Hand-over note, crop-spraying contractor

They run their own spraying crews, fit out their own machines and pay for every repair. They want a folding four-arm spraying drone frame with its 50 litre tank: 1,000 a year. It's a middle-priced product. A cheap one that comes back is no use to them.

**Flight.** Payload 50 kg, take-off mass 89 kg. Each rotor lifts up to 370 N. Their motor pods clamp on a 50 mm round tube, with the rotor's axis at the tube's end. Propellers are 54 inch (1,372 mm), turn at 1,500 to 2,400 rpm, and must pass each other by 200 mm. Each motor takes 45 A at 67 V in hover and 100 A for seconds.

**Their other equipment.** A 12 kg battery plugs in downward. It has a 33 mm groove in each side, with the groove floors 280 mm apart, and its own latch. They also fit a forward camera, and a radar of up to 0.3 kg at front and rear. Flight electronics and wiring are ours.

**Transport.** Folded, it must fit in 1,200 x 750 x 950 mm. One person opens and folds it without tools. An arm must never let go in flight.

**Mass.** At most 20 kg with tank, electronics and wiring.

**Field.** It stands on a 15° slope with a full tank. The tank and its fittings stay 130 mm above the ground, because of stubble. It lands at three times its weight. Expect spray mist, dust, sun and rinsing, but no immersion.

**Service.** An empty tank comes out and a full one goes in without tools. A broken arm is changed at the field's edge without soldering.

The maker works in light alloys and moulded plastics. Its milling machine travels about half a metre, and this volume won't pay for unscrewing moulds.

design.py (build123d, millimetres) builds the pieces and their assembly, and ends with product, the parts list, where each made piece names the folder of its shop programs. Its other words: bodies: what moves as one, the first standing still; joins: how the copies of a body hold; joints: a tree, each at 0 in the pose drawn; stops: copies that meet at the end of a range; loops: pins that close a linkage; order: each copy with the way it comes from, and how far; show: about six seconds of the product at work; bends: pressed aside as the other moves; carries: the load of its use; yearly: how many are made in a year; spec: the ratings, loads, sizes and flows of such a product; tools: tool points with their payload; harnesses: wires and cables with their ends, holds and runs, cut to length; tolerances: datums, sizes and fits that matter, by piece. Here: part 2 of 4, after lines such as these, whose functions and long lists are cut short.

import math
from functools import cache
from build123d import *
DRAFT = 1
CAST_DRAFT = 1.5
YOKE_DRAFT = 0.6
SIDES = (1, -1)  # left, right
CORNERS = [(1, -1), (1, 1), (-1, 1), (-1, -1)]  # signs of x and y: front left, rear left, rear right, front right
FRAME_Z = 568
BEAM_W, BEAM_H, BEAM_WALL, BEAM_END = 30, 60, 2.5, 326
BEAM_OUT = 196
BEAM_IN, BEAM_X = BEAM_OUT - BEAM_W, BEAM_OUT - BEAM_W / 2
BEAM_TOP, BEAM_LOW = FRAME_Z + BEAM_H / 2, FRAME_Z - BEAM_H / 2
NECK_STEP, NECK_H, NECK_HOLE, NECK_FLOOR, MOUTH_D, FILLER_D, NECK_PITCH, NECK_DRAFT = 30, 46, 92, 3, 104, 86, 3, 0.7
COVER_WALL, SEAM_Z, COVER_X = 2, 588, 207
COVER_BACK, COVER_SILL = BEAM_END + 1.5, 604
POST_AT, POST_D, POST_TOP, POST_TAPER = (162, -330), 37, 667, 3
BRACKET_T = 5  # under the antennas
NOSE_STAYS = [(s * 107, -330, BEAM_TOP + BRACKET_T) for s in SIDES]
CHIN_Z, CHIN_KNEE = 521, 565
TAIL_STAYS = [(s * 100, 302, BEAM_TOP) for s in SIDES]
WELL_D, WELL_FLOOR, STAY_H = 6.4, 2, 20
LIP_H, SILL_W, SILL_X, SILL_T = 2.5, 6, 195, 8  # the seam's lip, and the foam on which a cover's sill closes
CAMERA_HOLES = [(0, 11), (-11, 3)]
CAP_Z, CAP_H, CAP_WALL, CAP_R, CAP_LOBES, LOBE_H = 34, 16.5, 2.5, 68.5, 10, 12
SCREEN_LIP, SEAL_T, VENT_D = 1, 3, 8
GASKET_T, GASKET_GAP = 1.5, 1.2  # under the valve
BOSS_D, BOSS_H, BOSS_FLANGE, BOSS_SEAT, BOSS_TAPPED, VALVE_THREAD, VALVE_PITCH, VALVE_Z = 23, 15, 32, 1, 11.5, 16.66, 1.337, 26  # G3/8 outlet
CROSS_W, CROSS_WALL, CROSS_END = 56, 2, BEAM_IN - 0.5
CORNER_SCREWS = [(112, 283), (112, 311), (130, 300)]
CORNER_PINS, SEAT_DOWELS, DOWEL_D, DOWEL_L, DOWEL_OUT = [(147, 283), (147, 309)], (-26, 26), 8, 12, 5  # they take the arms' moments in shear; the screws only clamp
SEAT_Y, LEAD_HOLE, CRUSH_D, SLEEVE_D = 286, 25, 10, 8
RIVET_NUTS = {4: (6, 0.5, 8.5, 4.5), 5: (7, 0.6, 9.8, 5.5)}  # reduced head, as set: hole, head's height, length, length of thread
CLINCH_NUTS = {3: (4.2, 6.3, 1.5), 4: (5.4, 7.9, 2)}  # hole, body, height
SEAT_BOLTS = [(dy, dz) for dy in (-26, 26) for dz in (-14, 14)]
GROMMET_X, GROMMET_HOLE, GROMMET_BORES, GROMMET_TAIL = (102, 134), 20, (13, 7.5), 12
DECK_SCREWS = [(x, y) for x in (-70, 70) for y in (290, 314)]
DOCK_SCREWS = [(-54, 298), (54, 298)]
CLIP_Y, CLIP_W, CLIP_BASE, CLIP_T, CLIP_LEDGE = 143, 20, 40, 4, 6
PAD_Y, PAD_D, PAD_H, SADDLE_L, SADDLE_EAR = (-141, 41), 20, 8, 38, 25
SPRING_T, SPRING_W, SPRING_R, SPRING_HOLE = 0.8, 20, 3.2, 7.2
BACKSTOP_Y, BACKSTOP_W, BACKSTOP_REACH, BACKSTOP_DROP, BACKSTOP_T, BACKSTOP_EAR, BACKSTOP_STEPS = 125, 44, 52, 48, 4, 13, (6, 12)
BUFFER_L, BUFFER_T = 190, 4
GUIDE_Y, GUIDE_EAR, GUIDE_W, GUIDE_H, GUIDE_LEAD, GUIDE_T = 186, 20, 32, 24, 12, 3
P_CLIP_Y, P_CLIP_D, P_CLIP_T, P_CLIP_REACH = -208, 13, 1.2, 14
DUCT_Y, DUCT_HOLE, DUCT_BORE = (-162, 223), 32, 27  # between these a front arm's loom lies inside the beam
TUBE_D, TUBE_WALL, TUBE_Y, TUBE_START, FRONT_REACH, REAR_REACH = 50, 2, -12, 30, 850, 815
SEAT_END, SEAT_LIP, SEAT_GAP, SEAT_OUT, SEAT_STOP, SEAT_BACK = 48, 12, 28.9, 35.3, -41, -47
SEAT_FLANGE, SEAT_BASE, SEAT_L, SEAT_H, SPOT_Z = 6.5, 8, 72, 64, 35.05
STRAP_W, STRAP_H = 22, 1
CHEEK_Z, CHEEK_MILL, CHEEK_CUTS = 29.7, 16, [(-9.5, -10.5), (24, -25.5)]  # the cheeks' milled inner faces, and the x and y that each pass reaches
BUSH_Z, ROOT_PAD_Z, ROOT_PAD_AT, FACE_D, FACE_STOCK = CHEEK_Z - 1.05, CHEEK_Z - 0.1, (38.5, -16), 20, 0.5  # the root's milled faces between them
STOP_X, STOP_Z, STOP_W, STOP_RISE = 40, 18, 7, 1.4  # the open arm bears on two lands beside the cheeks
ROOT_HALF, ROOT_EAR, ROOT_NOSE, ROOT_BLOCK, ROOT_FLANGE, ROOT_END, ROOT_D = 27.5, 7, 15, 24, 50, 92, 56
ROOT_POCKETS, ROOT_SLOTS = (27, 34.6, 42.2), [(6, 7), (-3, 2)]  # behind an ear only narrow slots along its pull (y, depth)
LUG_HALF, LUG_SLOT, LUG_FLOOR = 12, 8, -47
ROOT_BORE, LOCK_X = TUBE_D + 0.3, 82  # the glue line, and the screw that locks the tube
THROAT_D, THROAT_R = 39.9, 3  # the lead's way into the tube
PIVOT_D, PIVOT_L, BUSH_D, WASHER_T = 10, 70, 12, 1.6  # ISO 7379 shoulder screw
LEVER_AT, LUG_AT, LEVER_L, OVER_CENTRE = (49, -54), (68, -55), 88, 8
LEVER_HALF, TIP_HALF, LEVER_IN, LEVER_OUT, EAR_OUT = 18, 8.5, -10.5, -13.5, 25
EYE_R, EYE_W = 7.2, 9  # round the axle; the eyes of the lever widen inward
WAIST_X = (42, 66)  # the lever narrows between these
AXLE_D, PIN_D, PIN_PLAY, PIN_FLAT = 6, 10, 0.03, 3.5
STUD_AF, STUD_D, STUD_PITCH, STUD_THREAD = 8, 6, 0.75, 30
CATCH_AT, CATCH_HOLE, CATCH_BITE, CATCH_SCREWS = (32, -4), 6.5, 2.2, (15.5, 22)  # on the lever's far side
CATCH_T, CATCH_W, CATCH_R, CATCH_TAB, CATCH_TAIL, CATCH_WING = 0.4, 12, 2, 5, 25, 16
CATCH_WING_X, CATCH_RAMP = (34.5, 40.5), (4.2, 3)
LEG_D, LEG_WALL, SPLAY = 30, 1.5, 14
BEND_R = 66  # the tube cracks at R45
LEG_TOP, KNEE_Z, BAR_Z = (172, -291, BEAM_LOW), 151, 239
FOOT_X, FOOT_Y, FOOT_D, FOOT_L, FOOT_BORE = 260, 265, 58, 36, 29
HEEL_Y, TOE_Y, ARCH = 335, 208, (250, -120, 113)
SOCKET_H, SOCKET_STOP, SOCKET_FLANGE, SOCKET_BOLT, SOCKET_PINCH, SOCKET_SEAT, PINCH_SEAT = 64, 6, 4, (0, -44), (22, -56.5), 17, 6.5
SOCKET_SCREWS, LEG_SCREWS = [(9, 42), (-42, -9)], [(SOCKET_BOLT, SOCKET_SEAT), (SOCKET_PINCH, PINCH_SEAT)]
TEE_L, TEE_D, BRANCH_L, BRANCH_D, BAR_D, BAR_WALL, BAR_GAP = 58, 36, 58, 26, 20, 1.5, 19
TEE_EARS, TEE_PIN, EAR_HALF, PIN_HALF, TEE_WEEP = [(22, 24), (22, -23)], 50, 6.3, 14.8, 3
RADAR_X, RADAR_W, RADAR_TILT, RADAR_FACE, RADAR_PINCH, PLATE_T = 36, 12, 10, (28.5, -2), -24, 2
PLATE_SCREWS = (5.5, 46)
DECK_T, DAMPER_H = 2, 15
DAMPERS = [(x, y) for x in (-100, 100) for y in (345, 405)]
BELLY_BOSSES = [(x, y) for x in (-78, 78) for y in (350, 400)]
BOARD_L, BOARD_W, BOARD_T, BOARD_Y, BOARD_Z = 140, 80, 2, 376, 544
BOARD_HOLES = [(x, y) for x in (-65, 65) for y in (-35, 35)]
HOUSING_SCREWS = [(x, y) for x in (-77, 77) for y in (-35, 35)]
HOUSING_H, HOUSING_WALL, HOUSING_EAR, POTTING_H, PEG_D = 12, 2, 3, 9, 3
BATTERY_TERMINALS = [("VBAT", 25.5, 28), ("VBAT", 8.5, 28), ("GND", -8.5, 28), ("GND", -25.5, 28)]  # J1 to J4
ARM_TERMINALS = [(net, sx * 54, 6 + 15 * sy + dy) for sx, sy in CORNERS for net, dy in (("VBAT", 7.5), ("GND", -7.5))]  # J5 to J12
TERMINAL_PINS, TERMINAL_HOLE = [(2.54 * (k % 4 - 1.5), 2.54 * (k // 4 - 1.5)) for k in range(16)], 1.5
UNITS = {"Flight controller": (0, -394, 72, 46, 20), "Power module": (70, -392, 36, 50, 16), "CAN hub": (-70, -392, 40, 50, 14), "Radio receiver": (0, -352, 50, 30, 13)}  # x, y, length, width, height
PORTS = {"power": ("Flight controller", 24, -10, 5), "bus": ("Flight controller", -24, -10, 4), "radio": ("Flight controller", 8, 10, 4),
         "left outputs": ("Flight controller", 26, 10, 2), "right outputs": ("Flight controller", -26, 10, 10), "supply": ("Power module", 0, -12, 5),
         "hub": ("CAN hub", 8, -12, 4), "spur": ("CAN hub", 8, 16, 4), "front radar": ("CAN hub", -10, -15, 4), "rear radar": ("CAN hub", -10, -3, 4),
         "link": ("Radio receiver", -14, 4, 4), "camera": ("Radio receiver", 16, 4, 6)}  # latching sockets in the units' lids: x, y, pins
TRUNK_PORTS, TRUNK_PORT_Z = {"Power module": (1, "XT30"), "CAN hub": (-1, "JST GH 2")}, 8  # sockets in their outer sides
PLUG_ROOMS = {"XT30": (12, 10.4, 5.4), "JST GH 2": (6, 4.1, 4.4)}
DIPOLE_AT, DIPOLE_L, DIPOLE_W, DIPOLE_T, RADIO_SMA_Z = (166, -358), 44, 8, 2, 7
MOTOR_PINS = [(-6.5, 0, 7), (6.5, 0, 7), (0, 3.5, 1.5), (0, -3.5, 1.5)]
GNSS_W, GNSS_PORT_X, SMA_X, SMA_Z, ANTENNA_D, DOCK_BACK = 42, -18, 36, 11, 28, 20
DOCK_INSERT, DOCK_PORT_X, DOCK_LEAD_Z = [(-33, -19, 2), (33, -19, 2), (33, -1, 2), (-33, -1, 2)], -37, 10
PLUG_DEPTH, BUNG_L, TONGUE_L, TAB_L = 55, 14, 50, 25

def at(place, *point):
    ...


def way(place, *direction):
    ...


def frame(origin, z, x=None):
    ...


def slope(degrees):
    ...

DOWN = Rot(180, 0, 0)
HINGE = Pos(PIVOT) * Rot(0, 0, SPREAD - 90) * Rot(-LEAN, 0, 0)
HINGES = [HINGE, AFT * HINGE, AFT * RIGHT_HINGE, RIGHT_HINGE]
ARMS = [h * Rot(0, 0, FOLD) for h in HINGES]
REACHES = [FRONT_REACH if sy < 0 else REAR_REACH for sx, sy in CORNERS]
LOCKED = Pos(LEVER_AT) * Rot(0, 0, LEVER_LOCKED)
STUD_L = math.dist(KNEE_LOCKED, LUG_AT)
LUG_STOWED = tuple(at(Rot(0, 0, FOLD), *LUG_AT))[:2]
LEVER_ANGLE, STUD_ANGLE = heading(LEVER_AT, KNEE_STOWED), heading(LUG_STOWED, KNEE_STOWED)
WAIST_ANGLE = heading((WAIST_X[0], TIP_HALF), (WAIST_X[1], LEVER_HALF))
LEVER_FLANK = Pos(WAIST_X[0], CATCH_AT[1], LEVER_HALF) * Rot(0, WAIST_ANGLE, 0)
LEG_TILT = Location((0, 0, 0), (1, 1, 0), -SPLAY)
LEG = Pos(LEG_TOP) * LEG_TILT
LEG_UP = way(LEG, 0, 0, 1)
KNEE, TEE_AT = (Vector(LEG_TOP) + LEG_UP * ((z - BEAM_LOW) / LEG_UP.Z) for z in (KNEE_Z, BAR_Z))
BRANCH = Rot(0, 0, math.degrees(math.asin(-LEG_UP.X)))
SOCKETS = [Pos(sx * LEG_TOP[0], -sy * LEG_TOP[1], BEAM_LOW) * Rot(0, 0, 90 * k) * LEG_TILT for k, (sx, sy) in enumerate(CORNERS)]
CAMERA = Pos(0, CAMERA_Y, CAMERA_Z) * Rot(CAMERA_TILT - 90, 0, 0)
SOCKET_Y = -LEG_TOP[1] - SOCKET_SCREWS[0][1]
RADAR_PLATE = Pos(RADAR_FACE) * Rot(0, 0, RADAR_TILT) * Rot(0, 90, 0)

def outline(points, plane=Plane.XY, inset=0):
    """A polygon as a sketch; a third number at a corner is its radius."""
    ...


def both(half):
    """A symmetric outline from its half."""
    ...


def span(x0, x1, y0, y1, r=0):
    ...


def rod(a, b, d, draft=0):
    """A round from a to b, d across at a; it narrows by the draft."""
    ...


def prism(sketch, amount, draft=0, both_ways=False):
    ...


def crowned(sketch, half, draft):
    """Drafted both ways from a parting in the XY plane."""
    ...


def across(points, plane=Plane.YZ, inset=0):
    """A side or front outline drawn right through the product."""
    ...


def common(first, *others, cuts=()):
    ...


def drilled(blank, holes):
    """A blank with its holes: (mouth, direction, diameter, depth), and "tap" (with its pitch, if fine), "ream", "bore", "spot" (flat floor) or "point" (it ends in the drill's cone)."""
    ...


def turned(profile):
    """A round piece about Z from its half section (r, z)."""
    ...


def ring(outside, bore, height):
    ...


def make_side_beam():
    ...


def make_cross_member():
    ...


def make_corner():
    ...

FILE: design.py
# Folds and latches

ON_BEAM = HINGE.inverse() * frame((BEAM_OUT, -SEAT_Y, FRAME_Z), (1, 0, 0), (0, 1, 0))  # the beam's face, seen from the seat


def yoke(y0, y1, half, r, taper):
    """A U section along X, with these sizes at the pivot."""
    with BuildPart() as part:
        for x in (-90, SEAT_END):
            grow = x * slope(taper)
            with BuildSketch(Plane.YZ.offset(x)):
                add(outline([(y0 - grow, -half - grow, r + grow), (y1 + grow, -half - grow), (y1 + grow, half + grow), (y0 - grow, half + grow, r + grow)]))
        loft(ruled=True)
    return part.part


def ear_slab(side, s, outer=EAR_OUT):
    cheeks = [Plane((*LEVER_AT, s * z), z_dir=(slope(0.7), 0, s * out)) for z, out in ((LEVER_HALF + 0.3, -1), (outer, 1))]
    return common(prism(outline(side), 30, both_ways=True), cuts=cheeks)


def ear_rib(s):
    """The crest of the rib that runs from the beam to a lever's ear."""
    foot = Axis((0, SEAT_BACK - 1.2, s * LEVER_HALF), (1, 0, 0)).intersect(Plane(ON_BEAM).offset(-3))
    return [(foot.X, foot.Y), (16, SEAT_BACK - 1.8), (LEVER_AT[0] - 1, LEVER_AT[1] - EYE_R - 0.2)]


def ear_shadow(s):
    x, y = LEVER_AT
    return ear_slab([*ear_rib(s), (x - 1, y - 9), (-30, y - 13), (-30, SEAT_BACK)], s)


def stop_face():
    """Where root and seat meet; it faces the arm, and has the draft of both dies."""
    return Plane((0, SEAT_STOP + STOP_RISE, STOP_Z), z_dir=(slope(YOKE_DRAFT), 1, -slope(CAST_DRAFT)))


@cache
def seat_blank():
    x, y = LEVER_AT
    with BuildPart() as seat:
        add(yoke(SEAT_BACK, SEAT_LIP + 1, SEAT_OUT, 19, -YOKE_DRAFT))
        extrude(outline([(-95, -60), (SEAT_END, -60), (SEAT_END, 4), (SEAT_END - 12, 16), (-95, 16)]), 40, both=True, mode=Mode.INTERSECT)
        strap = prism(outline([(-70, -STRAP_W / 2 - 6), (STRAP_W / 2, -STRAP_W / 2, 10), (STRAP_W / 2, STRAP_W / 2, 10), (-70, STRAP_W / 2 + 1.5)], Plane.XY.offset(SEAT_OUT - 2)), 8, 5)
        strap = common(strap, cuts=[Plane((0, 0, SEAT_OUT + STRAP_H), z_dir=(slope(YOKE_DRAFT), 0, 1))])
        add([strap, strap.mirror(Plane.XY)])
        add(common(yoke(SEAT_STOP, 30, SEAT_GAP, 13.5, YOKE_DRAFT), cuts=[-Plane(ON_BEAM).offset(SEAT_BASE)]), mode=Mode.SUBTRACT)
        low, high = STOP_Z - STOP_W / 2, STOP_Z + STOP_W / 2
        land = prism(outline([(SEAT_STOP - 2, 1), (SEAT_STOP + 5, 1), (SEAT_STOP + 5, high + 6), (SEAT_STOP - 2, high)], Plane.YZ.offset(-30)), SEAT_END + 30)
        land = common(land, cuts=[stop_face(), Plane((0, SEAT_STOP + STOP_RISE, low), z_dir=(slope(DRAFT), 1, -1))])
        add([land, land.mirror(Plane.XY)])
        split(bisect_by=Plane(ON_BEAM), keep=Keep.TOP)
        extrude(outline(span(-SEAT_L / 2, SEAT_L, -SEAT_H / 2, SEAT_H / 2, 4), Plane(ON_BEAM)), SEAT_FLANGE, taper=3)
        split(bisect_by=Plane(ON_BEAM * frame((SEAT_L / 2, 0, 0), (1, 0, 0))), keep=Keep.BOTTOM)
        add(ear_slab([(-30, SEAT_BACK - 2), (5, SEAT_BACK - 1), (5, y - 20), (-30, y - 20)], 1, 28), mode=Mode.SUBTRACT)
        for s in SIDES:
            add(ear_slab([*ear_rib(s), (x + EYE_R, y - EYE_R, 5.5), (x + EYE_R, y + 5, 3), (SEAT_END - 1, SEAT_BACK + 4), (ear_rib(s)[0][0], SEAT_BACK + 4)], s))
            add(ear_shadow(s), mode=Mode.SUBTRACT)
        split(bisect_by=Plane(ON_BEAM), keep=Keep.TOP)
    return seat.part


def seat_holes(hand=1):
    out = way(ON_BEAM, 0, 0, 1)
    holes = [(at(ON_BEAM, 0, 0, 0), out, LEAD_HOLE, SEAT_BASE + 1, "spot"), *((at(ON_BEAM, dy, dz, 0), out, 6, SEAT_BASE + 2, "tap") for dy, dz in SEAT_BOLTS)]
    holes += [(at(ON_BEAM, dy, 0, 0), out, DOWEL_D - 0.02, SEAT_BASE + 0.5, "ream") for dy in SEAT_DOWELS]
    holes += [((0, 0, s * (SPOT_Z + 2)), (0, 0, -s), 18, 2, "spot") for s in SIDES]
    holes += [((0, 0, SPOT_Z), (0, 0, -1), PIVOT_D, 2 * SPOT_Z + 4, "ream"), ((*LEVER_AT, EAR_OUT + 1), (0, 0, -1), AXLE_D - 0.02, 2 * EAR_OUT + 3, "ream")]
    flip = lambda v: (Vector(v).X, Vector(v).Y, hand * Vector(v).Z)
    return [(flip(mouth), flip(along), *rest) for mouth, along, *rest in holes]


def milled_seat():
    r = CHEEK_MILL / 2
    with BuildPart() as seat:
        add(seat_blank())
        for x, y in CHEEK_CUTS:
            with BuildSketch(Plane.XZ.offset(-y)):
                for z in (CHEEK_Z - r, r - CHEEK_Z):
                    SlotCenterPoint((SEAT_END, z), (x, z), CHEEK_MILL)
            extrude(amount=-60, mode=Mode.SUBTRACT)
    return seat.part


def make_left_seat():
    return drilled(milled_seat(), seat_holes())


def make_right_seat():
    return drilled(milled_seat().mirror(Plane.XY), seat_holes(-1))


@cache
def root_blank():
    back = SEAT_STOP + STOP_RISE - 0.4
    inner, lean = TUBE_Y + ROOT_D / 2, ROOT_HALF * slope(CAST_DRAFT)
    with BuildPart() as pockets:
        for y0, y1, places in ((-46, -35.4, ROOT_POCKETS), (-32.6, -26.5, ROOT_POCKETS), (5, 13, ROOT_POCKETS[1:])):
            for x in places:
                extrude(outline(span(x, x + 5.2, y0, y1, 1), Plane.XY.offset(13)), 20, taper=-2)
        extrude(outline(span(57, 77, -45, -40, 1.5), Plane.XY.offset(3)), 10, taper=-4)
        extrude(outline(span(79.5, 87, -45, -39.5, 1.5), Plane.XY.offset(4.5)), 9, taper=-2)
        add(rod((0, TUBE_Y, 0), (ROOT_END, TUBE_Y, 0), ROOT_D - 1), mode=Mode.SUBTRACT)
        for y, deep in ROOT_SLOTS:
            extrude(outline(span(ROOT_BLOCK + 1, ROOT_BLOCK + 8, y, y + 3, 1.4), Plane.XY.offset(ROOT_HALF - deep)), deep, taper=-2)
    with BuildPart() as root:
        block = [(back, 0), (back + lean, ROOT_HALF, 15), (inner + 0.5 - lean, ROOT_HALF, 2), (inner + 0.5, 0)]
        extrude(outline(block, Plane.YZ.offset(ROOT_BLOCK)), ROOT_FLANGE + 2 - ROOT_BLOCK)
        split(bisect_by=Plane((ROOT_BLOCK, 0, 0), z_dir=(-1, 0, slope(CAST_DRAFT))), keep=Keep.BOTTOM)
        ear = [(ROOT_BLOCK + 2, -25), (-ROOT_NOSE, -13, 13), (-ROOT_NOSE, ROOT_NOSE, 13), (ROOT_BLOCK + 2, ROOT_NOSE)]
        slab = prism(outline(ear, Plane.XY.offset(ROOT_HALF - 15)), 15, 2)
        under = Plane((0, 0, ROOT_HALF - ROOT_EAR), z_dir=(-slope(CAST_DRAFT), 0, -1))
        add(common(slab, cuts=[under]))
        gusset = [(ROOT_BLOCK - 5, ROOT_HALF - ROOT_EAR + 1), (ROOT_BLOCK + 1, ROOT_HALF - ROOT_EAR + 1), (ROOT_BLOCK + 1, ROOT_HALF - ROOT_EAR - 4)]
        add(common(slab, across(gusset, Plane.XZ)))
        add(rod((0, 0, ROOT_HALF - 1), (0, 0, BUSH_Z + FACE_STOCK), FACE_D, 10))
        add(rod((*ROOT_PAD_AT, ROOT_HALF - 1), (*ROOT_PAD_AT, ROOT_PAD_Z + FACE_STOCK), FACE_D, 45))  # its cone leads the pad in between the cheeks
        extrude(outline(span(ROOT_FLANGE, ROOT_FLANGE + 5, TUBE_Y - 30, inner + 0.5, 1.5)), 30, taper=CAST_DRAFT)
        add(common(rod((ROOT_FLANGE + 2, TUBE_Y, 0), (ROOT_END, TUBE_Y, 0), ROOT_D), cuts=[-Plane.XY]))
        heel, toe = (tuple(at(LOCKED, x, LEVER_IN + gap))[:2] for x, gap in ((9, 0.1), (39.5, -0.16)))  # the locked lever's floor lies on the lug's toe
        extrude(outline([(ROOT_FLANGE + 3, -30), (ROOT_FLANGE + 3, -41), (*heel, 7), (*toe, 3), (ROOT_END - 2, -30)]), LUG_HALF, taper=2)
        add(pockets.part, mode=Mode.SUBTRACT)
        add(common(prism(outline(span(STOP_X - 0.5, ROOT_FLANGE + 2, SEAT_BACK, -32)), STOP_Z + STOP_W / 2, CAST_DRAFT), cuts=[-stop_face()]))
        mirror(about=Plane.XY)
        add(rod((ROOT_END, TUBE_Y, 0), (TUBE_START + 0.5, TUBE_Y, 0), TUBE_D - 0.4, DRAFT), mode=Mode.SUBTRACT)
        add(rod((ROOT_BLOCK - 6, TUBE_Y, 0), (TUBE_START + 1, TUBE_Y, 0), THROAT_D, 0.6), mode=Mode.SUBTRACT)
        add(throat_flare(), mode=Mode.SUBTRACT)
        add(lug_slot(), mode=Mode.SUBTRACT)
    return root.part


def throat_flare():
    """Between the ears, the edge over which the lead bends is rounded."""
    r, half = THROAT_D / 2 - 0.3, ROOT_HALF - ROOT_EAR - 4
    flare = turned([(0, -1), (r + 4, -1), (r + 4, -0.2), (r, -0.2, THROAT_R), (r, 4), (0, 4)])
    return common(Pos(ROOT_BLOCK, TUBE_Y) * Rot(0, 90, 0) * flare, prism(outline(span(-50, 30, -half, half), Plane.YZ.offset(ROOT_BLOCK - 1)), 5, 45))


def lug_slot():
    """It takes the stud and, under that, the head of the tube's screw."""
    return prism(outline(span(ROOT_FLANGE + 2, ROOT_END + 8, -LUG_SLOT / 2, LUG_SLOT / 2), Plane.XZ.offset(-LUG_FLOOR)), 65 + LUG_FLOOR, -DRAFT)


def root_holes():
    return [((ROOT_END, TUBE_Y, 0), (-1, 0, 0), ROOT_BORE, ROOT_END - TUBE_START, "bore"),
            *(((*p, s * (z + 1)), (0, 0, -s), FACE_D, 1, "spot") for s in SIDES for p, z in (((0, 0), BUSH_Z), (ROOT_PAD_AT, ROOT_PAD_Z))),
            (at(LOCKED, *CATCH_AT, LUG_HALF), (0, 0, -1), CATCH_HOLE, LUG_HALF - 2),
            ((0, 0, BUSH_Z), (0, 0, -1), BUSH_D, 2 * BUSH_Z + 4, "ream"), ((*LUG_AT, LUG_HALF), (0, 0, -1), PIN_D, 2 * LUG_HALF + 4, "ream"),
            ((LOCK_X, LUG_FLOOR, 0), (0, 1, 0), 4, 12.5, "tap")]


def make_arm_root():
    with BuildPart() as root:
        add(drilled(root_blank(), root_holes()))
        add(rod((ROOT_END, TUBE_Y, 0), (ROOT_END - 1, TUBE_Y, 0), ROOT_BORE + 1, 45), mode=Mode.SUBTRACT)
    return root.part


@cache
def lever_blank():
    side = [(-EYE_R, EYE_R, 7), (-EYE_R, -6.5, 5.5), (5, LEVER_IN + 1.5), (6, LEVER_IN - 1.6), (13, LEVER_OUT), (LEVER_L + 9, LEVER_OUT, 6), (LEVER_L + 20, -5.8, 4), (LEVER_L + 29, -5.8, 4), (LEVER_L + 35, -12),
            (LEVER_L + 37.2, -9.9), (LEVER_L + 30.3, -2.8, 6), (LEVER_L + 14, -2.8, 2), (LEVER_L + 5, 7.5, 6), (LEVER_L - 6, 7.5, 6), (LEVER_L - 16, 3, 6), (28, 3), (15, 0.4), (7, 0.4, 4), (3.5, EYE_R, 4.5)]
    plan = lambda wide, narrow, x0, x1: [(x0, wide), (WAIST_X[0], wide), (WAIST_X[1], narrow), (x1, narrow), (x1, -narrow), (WAIST_X[1], -narrow), (WAIST_X[0], -wide), (x0, -wide)]
    with BuildPart() as lever:
        add(crowned(outline(side), LEVER_HALF + 1, DRAFT))
        add(across(plan(LEVER_HALF, TIP_HALF, -10, 130), Plane.XZ), mode=Mode.INTERSECT)
        add(lever_pocket(), mode=Mode.SUBTRACT)
    return lever.part


def lever_pocket():
    """Its narrow end holds the stud by the flats, so that the setting can't shake loose."""
    eye, wide, narrow, end = LEVER_HALF - EYE_W, LEVER_HALF - 5.6, STUD_AF / 2 + 0.1, LEVER_L + 17
    half = [(-12, eye), (3, eye), (6.5, wide), (WAIST_X[0], wide), (WAIST_X[1] - 1, narrow), (end, narrow)]
    plan = [*half, *((x, -z) for x, z in reversed(half))]
    pocket = prism(outline(plan, Plane((0, LEVER_IN, 0), x_dir=(1, 0, 0), z_dir=(0, 1, 0))), 20, -CAST_DRAFT)
    return common(pocket, cuts=[Plane((LEVER_L + 7, LEVER_IN, 0), z_dir=(1, -1.2, 0))])


def lever_holes():
    key = Pos(LEVER_L, 0) * Rot(0, 0, STUD_ANGLE - LEVER_ANGLE)  # the way to the stud's screw
    return [((0, 0, LEVER_HALF), (0, 0, -1), AXLE_D + PIN_PLAY, 2 * LEVER_HALF + 3, "ream"), ((LEVER_L, 0, TIP_HALF), (0, 0, -1), PIN_D, 2 * TIP_HALF + 4, "ream"),
            (at(key, 28, 0), way(key, -1, 0, 0), 8, 23), ((*CATCH_AT, LEVER_HALF), (0, 0, -1), CATCH_HOLE, 9),
            *((at(LEVER_FLANK, x, 0), way(LEVER_FLANK, 0, 0, -1), 3, 6.5, "tap") for x in CATCH_SCREWS)]


def make_lever():
    return drilled(lever_blank(), lever_holes())


def leaf(points, radius, thickness, width):
    """A bent strip, from the corners (x, z) of its middle line."""
    (x0, z0), (x1, z1) = points[:2]
    with BuildPart() as strip:
        with BuildLine(Plane.XZ) as path:
            FilletPolyline(*points, radius=radius + thickness / 2)
        with BuildSketch(Plane((x0, 0, z0), x_dir=(0, 1, 0), z_dir=(x1 - x0, 0, z1 - z0))):
            Rectangle(width, thickness)
        sweep(path=path.line)
    return strip.part


def catch_path():
    tail, z = at(LEVER_FLANK, CATCH_TAIL, 0, CATCH_T / 2), LEVER_HALF + CATCH_T
    return [(tail.X, tail.Z), (tail.X - (z - tail.Z) / slope(WAIST_ANGLE), z), (CATCH_AT[0], z), (CATCH_AT[0], LUG_HALF - CATCH_BITE)]


def make_safety_catch():
    """Its tab stands through the lever's wall. It rides up the lug on its ramp and drops into the hole there; a thumb on the wing lifts it out."""
    w, tab, tip = CATCH_W / 2, CATCH_TAB / 2, LUG_HALF - CATCH_BITE
    start, end = CATCH_WING_X
    with BuildPart() as catch:
        add(leaf(catch_path(), CATCH_R, CATCH_T, 2 * CATCH_WING))
        extrude(outline([(0, tab), (start, tab), (start, w), (80, w), (80, -w), (end, -w), (end, -CATCH_WING, 2), (start, -CATCH_WING, 2), (start, -tab), (0, -tab)]), 30, mode=Mode.INTERSECT)
        add(across([(tab, tip), (tab, tip + CATCH_RAMP[1]), (tab - CATCH_RAMP[0], tip)]) & prism(outline(span(0, start, -w, w)), 30), mode=Mode.SUBTRACT)
        add([Pos(0, -CATCH_AT[1]) * LEVER_FLANK * rod((x, 0, -1), (x, 0, 1), 3.2) for x in CATCH_SCREWS], mode=Mode.SUBTRACT)
    return catch.part


def pin(d, length):
    """Chamfered at both ends, its middle on z = 0."""
    r, h, c = d / 2, length / 2, 0.5
    return turned([(0, -h), (r - c, -h), (r, c - h), (r, h - c), (r - c, h), (0, h)])


def root_pin_holes():
    return [((PIN_D / 2, 0, 0), (-1, 0, 0), STUD_D, PIN_D + 2, "tap", STUD_PITCH)]


def make_root_pin():
    return drilled(pin(PIN_D - PIN_PLAY, 2 * LUG_HALF), root_pin_holes())


def lever_pin_holes():
    return [*(((s * PIN_D / 2, 0, 0), (-s, 0, 0), 9.5, PIN_D / 2 - PIN_FLAT, "spot") for s in SIDES), ((PIN_FLAT, 0, 0), (-1, 0, 0), 4.3, PIN_D)]


def make_lever_pin():
    return drilled(pin(PIN_D - PIN_PLAY, 2 * TIP_HALF), lever_pin_holes())

def make_latch_stud():
    """Along Z from the middle of the root pin: a fine thread there, which sets the preload, and an M4 hole at the lever's end."""
    tip, end = -PIN_D / 2, STUD_L - PIN_FLAT
    neck = tip + STUD_THREAD
    with BuildPart() as stud:
        with BuildSketch(Plane.XY.offset(neck)):
            RegularPolygon(STUD_AF / 2, 6, major_radius=False)
        extrude(amount=end - neck)
        add(turned([(0, tip), (STUD_D / 2 - 0.6, tip), (STUD_D / 2, tip + 0.6), (STUD_D / 2, neck), (0, neck)]))
    return drilled(stud.part, stud_holes())


def stud_holes():
    return [((0, 0, STUD_L - PIN_FLAT), (0, 0, -1), 4, 11, "tap")]


# Landing gear


def skid_path():
    half = [tuple(at(LEG, 0, 0, -SOCKET_STOP)), tuple(KNEE), (FOOT_X, -HEEL_Y, FOOT_D / 2), (FOOT_X, -TOE_Y, FOOT_D / 2), ARCH]
    return half + [(x, -y, z) for x, y, z in reversed(half)]


def skid_holes():
    return [(at(s, LEG_D / 2 + 1, *SOCKET_BOLT), way(s, -1, 0, 0), 4.5, LEG_D + 4) for s in SOCKETS[:2]]


def make_skid():
    with BuildPart() as skid:
        with BuildLine() as path:
            FilletPolyline(*skid_path(), radius=BEND_R)
        with BuildSketch(Plane(skid_path()[0], z_dir=-LEG_UP)):
            Circle(LEG_D / 2)
            Circle(LEG_D / 2 - LEG_WALL, mode=Mode.SUBTRACT)
        sweep(path=path.line)
    return drilled(skid.part, skid_holes())


def make_foot():
    r, rib, gap = FOOT_D / 2, 9, 4.5
    starts = [k * (rib + gap) - FOOT_L / 2 for k in range(3)]
    ribs = [p for z in starts for p in ((r - 7, z), (r, z + 0.4, 2), (r, z + rib - 0.4, 2), (r - 7, z + rib))]
    return turned([(FOOT_BORE / 2, -FOOT_L / 2), *ribs, (FOOT_BORE / 2, FOOT_L / 2)])


UNDER_BEAM = LEG_TILT.inverse()  # the beam's underside, seen from the socket


@cache
def socket_blank():
    with BuildPart() as socket:
        for z, r, web, wall in ((-SOCKET_H, 18, 0, 14.8), (16, 19, 26, 14)):
            with BuildSketch(Plane.XY.offset(z)):
                add(outline([(r, -r, r), (r, 32 + web), (wall, 32 + web), (wall, r + 12), (4 - r, r + 12), (-r, r + 8), (-r, -wall), (-20 - 1.45 * web, -wall), (-20 - 1.45 * web, -r)]))
        loft(ruled=True)
        flange = prism(outline([(15, 0), (15, 50), (1, 50, 4), (-50, -1, 4), (-50, -15), (0, -15)], Plane.XY.offset(-12)), 30, -DRAFT)
        add(common(flange, cuts=[-Plane(UNDER_BEAM).offset(-SOCKET_FLANGE)]))
        split(bisect_by=Plane(UNDER_BEAM), keep=Keep.BOTTOM)
        add(rod((0, 0, -SOCKET_H), (0, 0, -SOCKET_STOP - 0.5), LEG_D - 0.3, 0.6), mode=Mode.SUBTRACT)
        extrude(outline(span(-1.3, 1.3, 10, 34), Plane.XY.offset(-SOCKET_H)), 32, taper=0.6, mode=Mode.SUBTRACT)
        add([rod((x, y, -SOCKET_H), (x, y, top), 4.6, 0.6) for x, y, top in ((-14.2, -14, -33), (-13.2, 13.6, -52), (13.2, 13.6, -52))], mode=Mode.SUBTRACT)
        add(socket_hollows(), mode=Mode.SUBTRACT)
        add([recess for s in SIDES for recess in socket_recesses(s)], mode=Mode.SUBTRACT)
    return socket.part


def socket_hollows():
    """Cored from the beam's side."""
    pockets = [prism(outline([(s * 4.2, 17.8), (s * 11, 14.4), (s * 15.6, 8.6), (s * 14.8, 25.5), (s * 13.8, 26.5), (s * 4.2, 26.5)], Plane.XY.offset(-49.5)), 67.5, -0.6) for s in SIDES]
    over_slit = prism(outline(span(-6, 6, 18.5, 26), Plane.XY.offset(-29)), 47, -0.6)
    corner = prism(outline([(-15.8, -15.8), (-8, -15.8, 0.8), (-15.8, -8, 0.8)], Plane.XY.offset(-30)), 48, -0.6)
    return [*pockets, over_slit, corner, rod((0, 0, -SOCKET_STOP - 0.5), (0, 0, 18), 27, -4)]


def socket_recesses(side):
    """For the screws' heads and, on the other side, their nuts; the pinch screw's nut lies in a hexagon."""
    trapped = 3 * (side < 0)
    rounds = [rod((side * seat, *p), (side * 24, *p), 9.5, -DRAFT) for p, seat in (LEG_SCREWS[0], (SOCKET_PINCH, PINCH_SEAT + trapped))]
    trap = outline([tuple(at(Rot(0, 0, 60 * k), 0, 4.15))[:2] for k in range(6)], Plane.YZ.offset(-PINCH_SEAT - 3))
    return rounds + [Pos(0, *SOCKET_PINCH) * prism(trap, 3)] * (side < 0)


def socket_holes():
    holes = [((0, 0, -SOCKET_H), (0, 0, 1), LEG_D + 0.25, SOCKET_H - SOCKET_STOP, "point")]
    holes += [((SOCKET_SEAT, y, z), (-1, 0, 0), 4.5, 2 * SOCKET_SEAT + 3) for y, z in (SOCKET_BOLT, SOCKET_PINCH)]
    return holes + [(at(UNDER_BEAM, x, y, 0), way(UNDER_BEAM, 0, 0, -1), SLEEVE_D - 0.1, SOCKET_FLANGE + 3) for x, y in SOCKET_SCREWS]


def make_leg_socket():
    return drilled(socket_blank(), socket_holes())


@cache
def tee_blank():
    """The leg lies along Y, and the slit in the XY plane."""
    with BuildPart() as tee:
        add(rod((0, -TEE_L / 2, 0), (0, TEE_L / 2, 0), TEE_D))
        add(BRANCH * rod((0, 0, 0), (BRANCH_L, 0, 0), BRANCH_D))
        add(crowned(outline([(10, -28), (25, -28, 3), (44, 0), (40, 16), (25, 28.5, 3), (10, 28.5)]), 4, 2))
        for place, half in [*((p, EAR_HALF) for p in TEE_EARS), (tuple(at(BRANCH, TEE_PIN, 0))[:2], PIN_HALF)]:
            add([rod((*place, 0), (*place, s * half), 8.6, DRAFT) for s in SIDES])
        add(tee_slit(), mode=Mode.SUBTRACT)
    return tee.part


def tee_slit():
    return prism(outline(span(-45, 45, -0.7, 0.7), Plane(BRANCH * frame((5, 0, 0), (1, 0, 0), (0, 1, 0)))), BRANCH_L, -0.6)


def tee_holes():
    holes = [((0, TEE_L / 2, 0), (0, -1, 0), LEG_D + 0.1, TEE_L + 1), (at(BRANCH, BRANCH_L, 0), way(BRANCH, -1, 0, 0), BAR_D + 0.1, BRANCH_L - 10)]
    holes += [((0, 0, TEE_D / 2), (0, 0, -1), TEE_WEEP, TEE_D + 2)]
    return holes + [*(((*p, EAR_HALF), (0, 0, -1), 3.4, 2 * EAR_HALF + 2) for p in TEE_EARS), (at(BRANCH, TEE_PIN, 0, PIN_HALF), (0, 0, -1), 3.4, 2 * PIN_HALF + 2)]


def make_t_clamp():
    return drilled(tee_blank(), tee_holes())


def crossbar_holes():
    return [((0, BAR_D / 2, z), (0, -1, 0), 3.6, BAR_D + 3) for z in (TEE_PIN - BAR_GAP, 2 * TEE_AT.X - BAR_GAP - TEE_PIN)]


def make_crossbar():
    return drilled(ring(BAR_D, BAR_D - 2 * BAR_WALL, 2 * (TEE_AT.X - BAR_GAP)), crossbar_holes())


@cache
def radar_clamp_blank():
    face = lambda up, deep=0: tuple(at(RADAR_PLATE, 0, up, -deep))[:2]
    with BuildPart() as clamp:
        extrude(outline([(*face(-14), 2), (*face(52), 2), (*face(52, 10), 2), (0, 14, 4), (-12, 13, 3), (-17, 10, 2), (-31, 10, 2), (-31, -16, 2)]), RADAR_W / 2, taper=0.6)
        cell = lambda low, high: [face(low, 2), face(high, 2), face(high, 7), face(low, 7)]
        deep = [cell(10.5, 25), cell(27, 41), cell(-11, 0.5), [face(10.5, 9), face(46, 9), face(46, 11), (2.5, 13), (10.5, 7.8)], [(4, -13.5), (21, -13.5), (20, -3), (13, -3)], [(-19, -13.5), (-5, -13.5), (-13, -4), (-19, -4)]]
        over_screws = [cell(2.5, 8.5), cell(43, 50), [(12.5, -1), face(-0.5, 9), face(8.5, 9), (11.5, 5.7)], span(-28.5, -21, -13.5, -3.5), [(-28.5, 3.5), (-12.3, 3.5), (-7, 10.7), (-12, 10.2), (-16.5, 7.5), (-28.5, 7.5)]]
        for pockets, floor in ((deep, 1.2), (over_screws, 2.8)):
            for pocket in pockets:
                extrude(outline(pocket, Plane.XY.offset(floor)), RADAR_W, taper=-DRAFT, mode=Mode.SUBTRACT)
        add(rod((0, 0, 0), (0, 0, RADAR_W), BAR_D, -0.6), mode=Mode.SUBTRACT)
        extrude(outline(span(-35, 0, -0.8, 0.8)), RADAR_W, taper=-DRAFT, mode=Mode.SUBTRACT)
        mirror(about=Plane.XY)
    return clamp.part


def radar_clamp_holes():
    holes = [((RADAR_PINCH, 10, 0), (0, -1, 0), 3.2, 9.4), ((RADAR_PINCH, 0, 0), (0, -1, 0), 2.3, 18)]
    return holes + [(at(RADAR_PLATE, 0, up, 0), way(RADAR_PLATE, 0, 0, -1), 2.3, 8.2, "point") for up in PLATE_SCREWS]


def make_radar_clamp():
    return drilled(radar_clamp_blank(), radar_clamp_holes())


def plate(points, thickness, holes, windows=()):
    """A flat piece with round holes (x, y, d)."""
    with BuildPart() as part:
        with BuildSketch():
            add(outline(points))
            for window in windows:
                add(outline(window), mode=Mode.SUBTRACT)
            for x, y, d in holes:
                with Locations((x, y)):
                    Circle(d / 2, mode=Mode.SUBTRACT)
        extrude(amount=thickness)
    return part.part


def make_radar_plate():
    holes = both([(RADAR_X, PLATE_SCREWS[0], 3.2), (RADAR_X, PLATE_SCREWS[1], 3.2), (23, 66, 3.2), (20, 9.5, 3.2)])
    return plate(both([(42, 0, 3), (42, 51, 3), (28, 53, 3), (28, 71, 3)]), PLATE_T, holes, [span(-18, 18, 17, 61, 3)])


# Carriers of the electrics


def deck_blank():
    holes = [(x, y, d) for d, places in ((4.5, DECK_SCREWS), (3.4, BELLY_BOSSES)) for x, y in places]
    return plate(both([(80, 282, 4), (80, 325, 4), (110, 335, 4), (110, 414, 6), (60, 419)]), DECK_T, holes, [span(-42, 42, 335, 400, 8)])


def deck_holes():
    return [((x, start + y, DECK_T), (0, 0, -1), CLINCH_NUTS[d][0], 5) for d, start, places in ((4, 0, DAMPERS), (3, BOARD_Y, HOUSING_SCREWS)) for x, y in places]


def make_deck():
    return drilled(deck_blank(), deck_holes())


def make_tray():
    return plate(span(-108, 108, -420, -338, 6), DECK_T, [(x, -y, 4.5) for x, y in DAMPERS])


def bracket_blank():
    holes = [(x - POST_AT[0], -y - POST_AT[1], 5.5) for x, y in CORNER_SCREWS[1:]]
    return plate([(11, -11, 6), (11, 11, 6), (-31, 39, 6), (-56, 25, 3), (-61, -6, 3), (-11, -11, 6)], BRACKET_T, holes)


def bracket_holes():
    return [((x, 0, BRACKET_T), (0, 0, -1), d, BRACKET_T + 3, "tap") for x, d in ((0, 5), (NOSE_STAYS[0][0] - POST_AT[0], 3))]


def make_antenna_bracket():
    return drilled(bracket_blank(), bracket_holes())


def board_pegs():
    seat, top = BOARD_Z - BEAM_LOW, HOUSING_H - 1
    return [Pos(p) * turned([(0, 1), (2.4, 1), (2.3, seat), (PEG_D / 2, seat), (PEG_D / 2 - 0.2, top), (0, top)]) for p in BOARD_HOLES]


def make_board_housing():
    """The board is potted in it; only terminals, sockets, capacitors and fuses stand out."""
    x, y = BOARD_L / 2 + 1 + HOUSING_WALL, BOARD_W / 2 + 1 + HOUSING_WALL
    with BuildPart() as housing:
        for amount in (HOUSING_H - HOUSING_EAR, -HOUSING_EAR):
            extrude(outline(span(-x, x, -y, y, 3), Plane.XY.offset(HOUSING_EAR)), amount, taper=DRAFT)
        with Locations(*HOUSING_SCREWS):
            add(prism(outline(span(-5.5, 5.5, -4, 4, 1)), HOUSING_EAR, -DRAFT))
            Hole(1.7)
        add(housing_room(HOUSING_H), mode=Mode.SUBTRACT)
    return housing.part


def housing_room(level):
    x, y = BOARD_L / 2 + 1, BOARD_W / 2 + 1
    with BuildPart() as room:
        extrude(outline(span(-x, x, -y, y, 1), Plane.XY.offset(HOUSING_WALL)), level - HOUSING_WALL, taper=-DRAFT)
        add(board_pegs(), mode=Mode.SUBTRACT)
    return room.part


def make_potting():
    """It fills the room under the board and covers its top; drawn without the parts that it flows round"""
    with BuildPart() as potting:
        add(housing_room(POTTING_H))
        extrude(outline(span(-BOARD_L / 2, BOARD_L / 2, -BOARD_W / 2, BOARD_W / 2), Plane.XY.offset(BOARD_Z - BEAM_LOW)), BOARD_T, mode=Mode.SUBTRACT)
    return potting.part


def make_power_board():
    press_fits = [(x + dx, y + dy, TERMINAL_HOLE) for net, x, y in BATTERY_TERMINALS + ARM_TERMINALS for dx, dy in TERMINAL_PINS]
    return plate(span(-BOARD_L / 2, BOARD_L / 2, -BOARD_W / 2, BOARD_W / 2), BOARD_T, [*((*p, 3.2) for p in BOARD_HOLES), *press_fits])


def make_plug_bung():
    """Holds the motor's socket in the arm tube, and keeps spray out of it. It is drawn out by its tab, on the lead's slack, to plug the motor on by hand.
    It opens at its slit and comes off the socket, so that an arm slides off its lead."""
    with BuildPart() as bung:
        add(rod((0, 0, 0), (0, 0, BUNG_L), TUBE_D - 2 * TUBE_WALL + 2, 4))
        extrude(outline(span(-12, 12, -7, 7, 3)), BUNG_L, mode=Mode.SUBTRACT)
        for s in SIDES:
            extrude(outline([(-14, s * 11), (14, s * 11), (6, s * 18), (-6, s * 18)]), BUNG_L - 3, taper=2, mode=Mode.SUBTRACT)
        extrude(outline(span(-6, 6, -12.5, -7.2, 1.5), Plane.XY.offset(BUNG_L)), TONGUE_L, taper=0.6)  # the lead is tied to this tongue
        extrude(outline(span(-6, 6, 18.6, 21.8, 1.2), Plane(DOWN)), TAB_L, taper=0.6)
        extrude(outline(span(10, 26, -0.6, 0.6)), BUNG_L, taper=0.6, mode=Mode.SUBTRACT)
    return bung.part


# Bought parts

SOCKET_HEADS = {3: (5.5, 2.5), 4: (7, 3), 5: (8.5, 4), 6: (10, 5)}  # ISO 4762: head, key
BUTTON_HEADS = {3: (5.7, 2), 4: (7.6, 2.5), 5: (9.5, 3)}  # ISO 7380: head, key
NUTS = {3: (5.5, 2.4, 4), 4: (7, 3.2, 5), 5: (8, 4.7, 6.2), 8: (13, 6.8, 9.2)}  # across flats, height, height with nylon ring


def hexagon(flats, z0, z1):
    with BuildPart() as part:
        with BuildSketch(Plane.XY.offset(z0)):
            RegularPolygon(flats / 2, 6, major_radius=False)
        extrude(amount=z1 - z0)
    return part.part


def screw(d, length, head, recess):
    with BuildPart() as part:
        add(turned([(0, -length), (0.38 * d, -length), (d / 2, 0.12 * d - length), (d / 2, 0), *head]))
        add(recess, mode=Mode.SUBTRACT)
    return part.part


@cache
def cap_screw(d, length):
    head, key = SOCKET_HEADS[d]
    return screw(d, length, [(head / 2, 0), (head / 2, d, 0.4), (0, d)], hexagon(key, d / 2, d))


@cache
def button_screw(d, length):
    (head, key), high = BUTTON_HEADS[d], 0.55 * d
    return screw(d, length, [(head / 2, 0), (head / 2, 0.15 * high), (0.42 * head, 0.6 * high), (0.22 * head, high), (0, high)], hexagon(key, 0.4 * high, high))


@cache
def tapping_screw(length):
    cross = [prism(outline(span(-a, a, -b, b), Plane.XY.offset(1.2)), 2) for a, b in ((1.4, 0.3), (0.3, 1.4))]
    return screw(2.9, length, [(2.75, 0), (2.75, 1.4), (1.8, 2.4), (0, 2.4)], cross)


def make_pivot_bolt():
    """The nut, at 12 N m, draws the cheeks in by no more than the bushes' end play; then its washer seats on the shoulder."""
    r, tip = (PIVOT_D - 0.04) / 2, -PIVOT_L - 13
    with BuildPart() as bolt:
        add(turned([(0, tip), (3.2, tip), (4, tip + 0.8), (4, -PIVOT_L), (r, -PIVOT_L), (r, 0), (8, 0), (8, 7, 0.8), (0, 7)]))
        add(hexagon(5, 2.8, 7), mode=Mode.SUBTRACT)
    return bolt.part


@cache
def nut(d):
    flats, high, top = NUTS[d]
    with BuildPart() as part:
        add(hexagon(flats, 0, high))
        add(rod((0, 0, high), (0, 0, top), 0.94 * flats, 15))
        add(rod((0, 0, 0), (0, 0, top), d), mode=Mode.SUBTRACT)
    return part.part


@cache
def rivet_nut(d):
    hole, head, length, threaded = RIVET_NUTS[d]
    r, neck = hole / 2, d / 2 + 0.3  # without the collar that it folds behind the wall
    return turned([(neck, head), (r + 0.45, head), (r + 0.45, 0), (r, 0), (r, -length), (d / 2, -length), (d / 2, threaded - length), (neck, threaded - length)])


@cache
def clinch_nut(d):
    hole, body, high = CLINCH_NUTS[d]
    return turned([(d / 2, -0.9), (hole / 2, -0.9), (hole / 2, 0), (body / 2, 0), (body / 2, high), (d / 2, high)])


def make_seat_dowel():
    r, c = DOWEL_D / 2, DOWEL_D / 10
    return turned([(0, 0), (r - c, 0), (r, c), (r, DOWEL_L - c), (r - c, DOWEL_L), (0, DOWEL_L)])


def make_corner_pin():
    r, length = DOWEL_D / 2, 10
    with BuildPart() as part:
        add(turned([(r - 1.5, 0), (r - 0.2, 0), (r, 0.2), (r, length - 1.6), (r - 0.5, length), (r - 1.5, length)]))
        extrude(outline(span(-0.3, 0.3, 0, DOWEL_D)), length, mode=Mode.SUBTRACT)
    return part.part


def make_lever_axle():
    r, knurl, length = AXLE_D / 2, AXLE_D / 2 + 0.035, 2 * EAR_OUT
    return turned([(0, 0), (r - 0.5, 0), (r, 0.5), (r, length - 4), (knurl, length - 3.5), (knurl, length - 0.5), (r - 0.5, length), (0, length)])


def make_bush():
    return turned([(PIVOT_D / 2, -8), (BUSH_D / 2 - 0.2, -8), (BUSH_D / 2, -7.4), (BUSH_D / 2, 0), (9, 0), (9, 1), (PIVOT_D / 2, 1)])


@cache
def arm_tube(reach):
    tube = ring(TUBE_D, TUBE_D - 2 * TUBE_WALL, reach - TUBE_START)  # the tip is the 50 mm seat of a motor pod
    return drilled(tube, [((0, -TUBE_D / 2, LOCK_X - TUBE_START), (0, 1, 0), 4.3, 5)])


def grommet(hole, bore, panel, tail=0):
    r, inside, lip = hole / 2, bore / 2, 2
    sleeve = [(inside, tail), (inside + 1.2, tail), (inside + 1.8, lip)] if tail else [(inside, lip, 1.5)]
    return turned([*sleeve, (r + 2.5, lip), (r + 2.5, 0), (r, 0), (r, -panel), (r + 2.5, -panel), (r + 2.5, -panel - lip), (inside, -panel - lip, 1.5)])


def blind_grommet(hole, panel, lip):
    r = hole / 2
    return turned([(0, 1), (r + lip, 1, 0.6), (r + lip, 0), (r, 0), (r, -panel), (r + lip / 2, -panel), (r - 0.4, -panel - 1.5), (0, -panel - 1.5)])


def make_sill_seal():
    start = BEAM_END - CROSS_W
    return plate(both([(SILL_X, start, 2), (SILL_X, COVER_BACK), (SILL_X - SILL_W, COVER_BACK), (SILL_X - SILL_W, start + SILL_W)]), SILL_T, [])


def make_p_clip():
    t, end = P_CLIP_T, P_CLIP_REACH + 5
    r, bend = P_CLIP_D / 2 + t / 2, 1 + t / 2
    loop_z, leg_z = r + t / 2, 1.5 * t + 0.2
    fall = math.degrees(math.asin((loop_z - leg_z - bend) / (r + bend)))
    x = (r + bend) * math.cos(math.radians(fall))
    with BuildPart() as band:
        with BuildLine(Plane.XZ) as path:
            Line((end, t / 2), (0, t / 2))
            CenterArc((0, loop_z), r, -90, -270 - fall)
            CenterArc((x, leg_z + bend), bend, 180 - fall, 90 + fall)
            Line((x, leg_z), (end, leg_z))
        with BuildSketch(Plane((end, 0, t / 2), x_dir=(0, 1, 0), z_dir=(-1, 0, 0))):
            Rectangle(10, t)
        sweep(path=path.line)
        add(rod((P_CLIP_REACH, 0, 0), (P_CLIP_REACH, 0, 5), 4.4), mode=Mode.SUBTRACT)
    return band.part


def make_tank_buffer():
    t = CROSS_WALL
    return prism(outline([(-9, -1.5), (BUFFER_T, -1.5, 2), (BUFFER_T, t + 1.5, 2), (-9, t + 1.5), (-9, t), (0, t), (0, 0), (-9, 0)], Plane.YZ), BUFFER_L / 2, both_ways=True)


def make_damper():
    """The four carry 0.27 kg at 15 Hz, well under the rotors' 25 to 40 Hz."""
    h = DAMPER_H
    return turned([(0, -10), (2, -10), (2, 0), (7.5, 0), (7.5, 2), (4.5, h / 2, 5), (7.5, h - 2), (7.5, h), (2, h), (2, h - 5), (0, h - 5)])


def make_stay():
    with BuildPart() as stay:
        add(hexagon(5.5, 0, STAY_H))
        add(rod((0, 0, 0), (0, 0, -6), 3))
        add(rod((0, 0, STAY_H), (0, 0, STAY_H - 8), 3), mode=Mode.SUBTRACT)
    return stay.part


def unit(name):
    """A cased module with its sockets."""
    length, width, high = UNITS[name][2:]
    with BuildPart() as case:
        extrude(outline(span(-length / 2, length / 2, -width / 2, width / 2, 3)), high)
        chamfer(case.edges().group_by(Axis.Z)[-1], 1)
        for x, y, pins in (port[1:] for port in PORTS.values() if port[0] == name):
            with Locations((x, y, high)):
                Box(4.4, 1.25 * pins + 1.6, 6, mode=Mode.SUBTRACT)
        if name in TRUNK_PORTS:
            with Locations((TRUNK_PORTS[name][0] * length / 2, 0, TRUNK_PORT_Z)):
                Box(*PLUG_ROOMS[TRUNK_PORTS[name][1]], mode=Mode.SUBTRACT)
        if name == "Radio receiver":
            add(rod((-length / 2 - 5, 0, RADIO_SMA_Z), (length / 2 + 5, 0, RADIO_SMA_Z), 6.3))
    return case.part


def make_satellite_receiver():
    with BuildPart() as case:
        extrude(outline(span(-60, 60, -8, 8, 4)), 3)
        extrude(outline(span(-46, 46, -GNSS_W / 2, GNSS_W / 2, 4)), 20)
        add(turned([(0, 20), (19, 20), (19, 32, 4), (0, 32)]))
        add([rod((s * SMA_X, 0, SMA_Z), (s * SMA_X, -GNSS_W / 2 - 5, SMA_Z), 6.3) for s in SIDES])
        with Locations((GNSS_PORT_X, -GNSS_W / 2, SMA_Z)):
            Box(6.6, 6, 4.4, mode=Mode.SUBTRACT)
        add([rod((x, 0, 0), (x, 0, 3), 4.5) for x, y in DOCK_SCREWS], mode=Mode.SUBTRACT)
    return case.part


def make_antenna():
    return turned([(0, -BRACKET_T), (2.5, -BRACKET_T), (2.5, 0), (ANTENNA_D / 2, 0), (ANTENNA_D / 2, 14), (12, 18), (11.5, 58, 4), (0, 58)])


def make_battery_connector():
    with BuildPart() as body:
        extrude(outline(span(-60, 60, -8, 8, 4)), 3)
        extrude(outline(span(-44, 44, -22, DOCK_BACK, 3)), 20)
        extrude(outline(DOCK_INSERT), 27)
        with Locations((0, -10, 33)), GridLocations(4.2, 0, 12, 1):
            Box(1.2, 12, 12)
        with Locations(*((s * 29, -10, 27) for s in SIDES)):
            add(turned([(0, 0), (3, 0), (3, 15), (1.2, 20), (0, 20)]))
        with Locations((DOCK_PORT_X, DOCK_BACK, DOCK_LEAD_Z)):
            Box(4.1, 6, 4.4, mode=Mode.SUBTRACT)
        add([rod((x, 0, 0), (x, 0, 3), 4.5) for x, y in DOCK_SCREWS], mode=Mode.SUBTRACT)
    return body.part


def make_motor_socket():
    with BuildPart() as body:
        extrude(outline(span(-12.1, 12.1, -7.1, 7.1, 3), Plane.XY.offset(-10)), BUNG_L + 12)
        extrude(outline(span(-14, 14, -9, 9, 3)), -2)
        extrude(outline(both([(12.7, BUNG_L), (11.8, BUNG_L + 2)]), Plane.XZ), 4, both=True)
        extrude(outline([(7, -9), (8.6, -5), (7, -5)], Plane.YZ), 3, both=True)  # for the plug's latch
        add([rod((x, y, -10), (x, y, 0), d) for x, y, d in MOTOR_PINS], mode=Mode.SUBTRACT)
    return body.part


def basket(flange, d, depth):
    return turned([(0, -depth), (d / 2 - 1, -depth), (d / 2, 0), (flange / 2, 0), (flange / 2, SCREEN_LIP), (d / 2 - 1, SCREEN_LIP), (d / 2 - 2, 1 - depth), (0, 1 - depth)])


def make_filler_screen():
    with BuildPart() as screen:
        add(basket(FILLER_D + 6, FILLER_D - 1, 60))
        with PolarLocations(25, 12):
            Box(26, 5, 130, mode=Mode.SUBTRACT)  # the mesh's windows
    return screen.part


def make_strainer():
    with BuildPart() as strainer:
        add(basket(14.5, 11, 34))
        with Locations((0, 0, -18)), PolarLocations(4, 6):
            Box(6, 2, 26, mode=Mode.SUBTRACT)  # the mesh's windows
    return strainer.part


def make_pump_boss():
    return turned([(0, 0), (12, 0), (12, 2.5), (7.5, 2.5), (7, 12), (2.5, 12), (2.5, 3), (0, 3)])


def make_vent():
    return turned([(2.2, 1), (7, 1), (7, 0), (VENT_D / 2, 0), (VENT_D / 2, -CAP_WALL), (VENT_D / 2 + 0.7, -CAP_WALL), (3, -6), (2.2, -6)])


def make_valve_body():
    r, low = VALVE_THREAD / 2, BOSS_SEAT + SCREEN_LIP
    with BuildPart() as body:
        add(turned([(0, low), (r - 1, low), (r - 1, low + 4), (r, low + 4), (r, BOSS_H + GASKET_GAP), (0, BOSS_H + GASKET_GAP)]))
        add(hexagon(22, BOSS_H + GASKET_GAP, VALVE_Z + 10))
        add(frame((0, 0, VALVE_Z), (0, -1, 0)) * turned([(0, 0), (6, 0), (6, 22), (6.8, 22), (5.6, 30), (0, 30)]))  # barb for 12 mm hose
        add([rod((0, 0, low), (0, 0, VALVE_Z), 9), rod((0, 0, VALVE_Z), (0, -31, VALVE_Z), 8), rod((0, 0, VALVE_Z - 7), (0, 0, VALVE_Z + 10), 14)], mode=Mode.SUBTRACT)
    return body.part


def make_valve_plug():
    with BuildPart() as plug:
        add(rod((0, 0, VALVE_Z - 7), (0, 0, VALVE_Z + 11), 13.95))
        extrude(outline(span(-3, 3, -16, 16, 2), Plane.XY.offset(VALVE_Z + 10.2)), 6)
        add([rod((0, 0, VALVE_Z - 7), (0, 0, VALVE_Z + 4.5), 9), rod((0, 0, VALVE_Z), (0, -8, VALVE_Z), 8)], mode=Mode.SUBTRACT)
    return plug.part


# Places of the copies

ENDS = [Rot(0, 0, 180), Rot(0, 0, 0)]  # nose, tail
CORNER_AT = [frame((sx * BEAM_IN, sy * SEAT_Y, FRAME_Z), (0, 0, sx * sy), (sx, 0, 0)) for sx, sy in CORNERS]
UNDER_BEAMS, UNDER_CORNERS = ([s * UNDER_BEAM * Pos(*SOCKET_SCREWS[(k + n) % 2], -SOCKET_FLANGE) for k, s in enumerate(SOCKETS)] for n in (0, 1))
OVER_BEAMS = [Pos(sx * BEAM_X, sy * SOCKET_Y, BEAM_TOP) for sx, sy in CORNERS]
CLIPS = [frame((sx * BEAM_OUT, sy * CLIP_Y, FRAME_Z), (0, sx * sy, 0), (sx, 0, 0)) for sx, sy in CORNERS]
SADDLES = [frame((s * BEAM_X, y, BEAM_TOP), (0, 0, 1), (s, 0, 0)) for s in SIDES for y in PAD_Y]
ON_SPRINGS = [p * Pos(0, 0, SPRING_T) for p in SADDLES]
BACKSTOPS = [frame((s * BEAM_IN, BACKSTOP_Y, BEAM_TOP), (0, s, 0), (-s, 0, 0)) for s in SIDES]
GUIDES = [frame((s * BEAM_IN, GUIDE_Y, FRAME_Z), (-s, 0, 0), (0, 0, 1)) for s in SIDES]
P_CLIP_X = BEAM_IN - RIVET_NUTS[4][1]
P_CLIPS = [frame((s * P_CLIP_X, P_CLIP_Y, FRAME_Z), (-s, 0, 0), (0, 0, -1)) for s in SIDES]
TAIL_GROMMETS = [frame((sx * GROMMET_X[sy > 0], BEAM_END, FRAME_Z), (0, 1, 0)) for sx, sy in CORNERS]
NOSE_GROMMETS = [frame((s * GROMMET_X[1], -BEAM_END, FRAME_Z), (0, -1, 0)) for s in SIDES]
BLIND_GROMMETS = [frame((x, e * BEAM_END, FRAME_Z), (0, e, 0)) for x, e in ((0, 1), (0, -1), (GROMMET_X[0], -1), (-GROMMET_X[0], -1))]  # ways out for the pumps' and radars' leads
BEAM_GROMMETS = [frame((s * BEAM_IN, y, FRAME_Z), (-s, 0, 0)) for s in SIDES for y in DUCT_Y]
CAMERA_PLUGS = [CAMERA * Pos(x, 0) * DOWN for x, d in CAMERA_HOLES]
DIPOLES = [Pos(s * DIPOLE_AT[0], DIPOLE_AT[1], CHIN_Z + COVER_WALL) * Rot(0, 0, 90 - 45 * s) for s in SIDES]
UPRIGHT = [h if way(h, 0, 0, 1).Z > 0 else h * DOWN for h in HINGES]
LEVERS = [h * Pos(LEVER_AT) * Rot(0, 0, LEVER_ANGLE) for h in HINGES]
STUDS = [h * Pos(LUG_STOWED) * Rot(0, 0, STUD_ANGLE) for h in HINGES]
ALONG_X = Rot(0, 90, 0)
BEAM_NUTS = [[*(Pos(s * BEAM_X, y + e * SADDLE_EAR, BEAM_TOP) for y in PAD_Y for e in SIDES), *(frame((s * BEAM_IN, GUIDE_Y, FRAME_Z + e * GUIDE_EAR), (-s, 0, 0)) for e in SIDES),
              *(frame((s * BEAM_IN, BACKSTOP_Y + e * BACKSTOP_EAR, FRAME_Z), (-s, 0, 0)) for e in SIDES), frame((s * BEAM_IN, P_CLIP_Y, FRAME_Z - P_CLIP_REACH), (-s, 0, 0))] for s in SIDES]
BUNGS = [a * Pos(reach - PLUG_DEPTH, TUBE_Y) * Rot(0, -90, 0) for a, reach in zip(ARMS, REACHES)]
BARS = [frame((0, -e * TEE_AT.Y, BAR_Z), (e, 0, 0), (0, e, 0)) for e in (-1, 1)]
RADAR_CLAMPS = [bar * Pos(0, 0, s * RADAR_X) for bar in BARS for s in SIDES]
BOARD = Pos(0, BOARD_Y, BOARD_Z)


def tee_place(sx, sy):
    up, inward = Vector(sx * LEG_UP.X, -sy * LEG_UP.Y, LEG_UP.Z), Vector(-sx, 0, 0)
    normal = inward.cross(up)
    return frame((sx * TEE_AT.X, -sy * TEE_AT.Y, BAR_Z), normal, up.cross(normal))


def tee_screws(places):
    """Their heads face away from the tank."""
    return [tee * Pos(p) * (DOWN if way(tee, 0, 0, 1).Z < 0 else Pos()) for tee in TEES for p in places]


TEES = [tee_place(*corner) for corner in CORNERS]
EAR_SCREWS, BAR_SCREWS = tee_screws(TEE_EARS), tee_screws([at(BRANCH, TEE_PIN, 0)])

if __name__ == "__main__":
    def copies(piece, places):
        return [place * piece for place in places]

    assembly = Compound(children=[
        *copies(make_side_beam(), [Pos(s * BEAM_X, 0, FRAME_Z) * Rot(0, 90 - 90 * s, 0) for s in SIDES]),  # Side beam

        *copies(make_cross_member(), [e * Pos(0, BEAM_END, FRAME_Z) for e in ENDS]),  # Cross member
        *copies(clinch_nut(4), [e * Pos(x, y, BEAM_LOW + CROSS_WALL) for e in ENDS for x, y in DECK_SCREWS]),  # Deck nut
        *copies(clinch_nut(4), [e * Pos(x, y, BEAM_TOP - CROSS_WALL) * DOWN for e in ENDS for x, y in DOCK_SCREWS]),  # Unit nut
        *copies(clinch_nut(3), [Pos(x, y, z - CROSS_WALL) * DOWN for x, y, z in TAIL_STAYS]),  # Stay nut
        *copies(rivet_nut(4), [p for side in BEAM_NUTS for p in side]),  # Rivet nut
        *copies(rivet_nut(5), [c * ALONG_X for c in CLIPS]),  # Clip nut
        *copies(make_corner(), CORNER_AT),  # Corner
        *copies(make_corner_pin(), [frame((sx * x, sy * y, FRAME_Z + s * BEAM_H / 2), (0, 0, -s)) for s in SIDES for sx, sy in CORNERS for x, y in CORNER_PINS]),  # Corner pin
        *copies(button_screw(5, 8), [Pos(sx * x, sy * y, BEAM_TOP) for sx, sy in CORNERS for x, y in CORNER_SCREWS[:3 if sy > 0 else 1]]),  # Upper corner screw
        *copies(button_screw(5, 12), [Pos(s * x, -y, BEAM_TOP + BRACKET_T) for s in SIDES for x, y in CORNER_SCREWS[1:]]),  # Bracket screw
        *copies(button_screw(5, 8), [Pos(sx * x, sy * y, BEAM_LOW) * DOWN for sx, sy in CORNERS for x, y in CORNER_SCREWS[:2]]),  # Lower corner screw
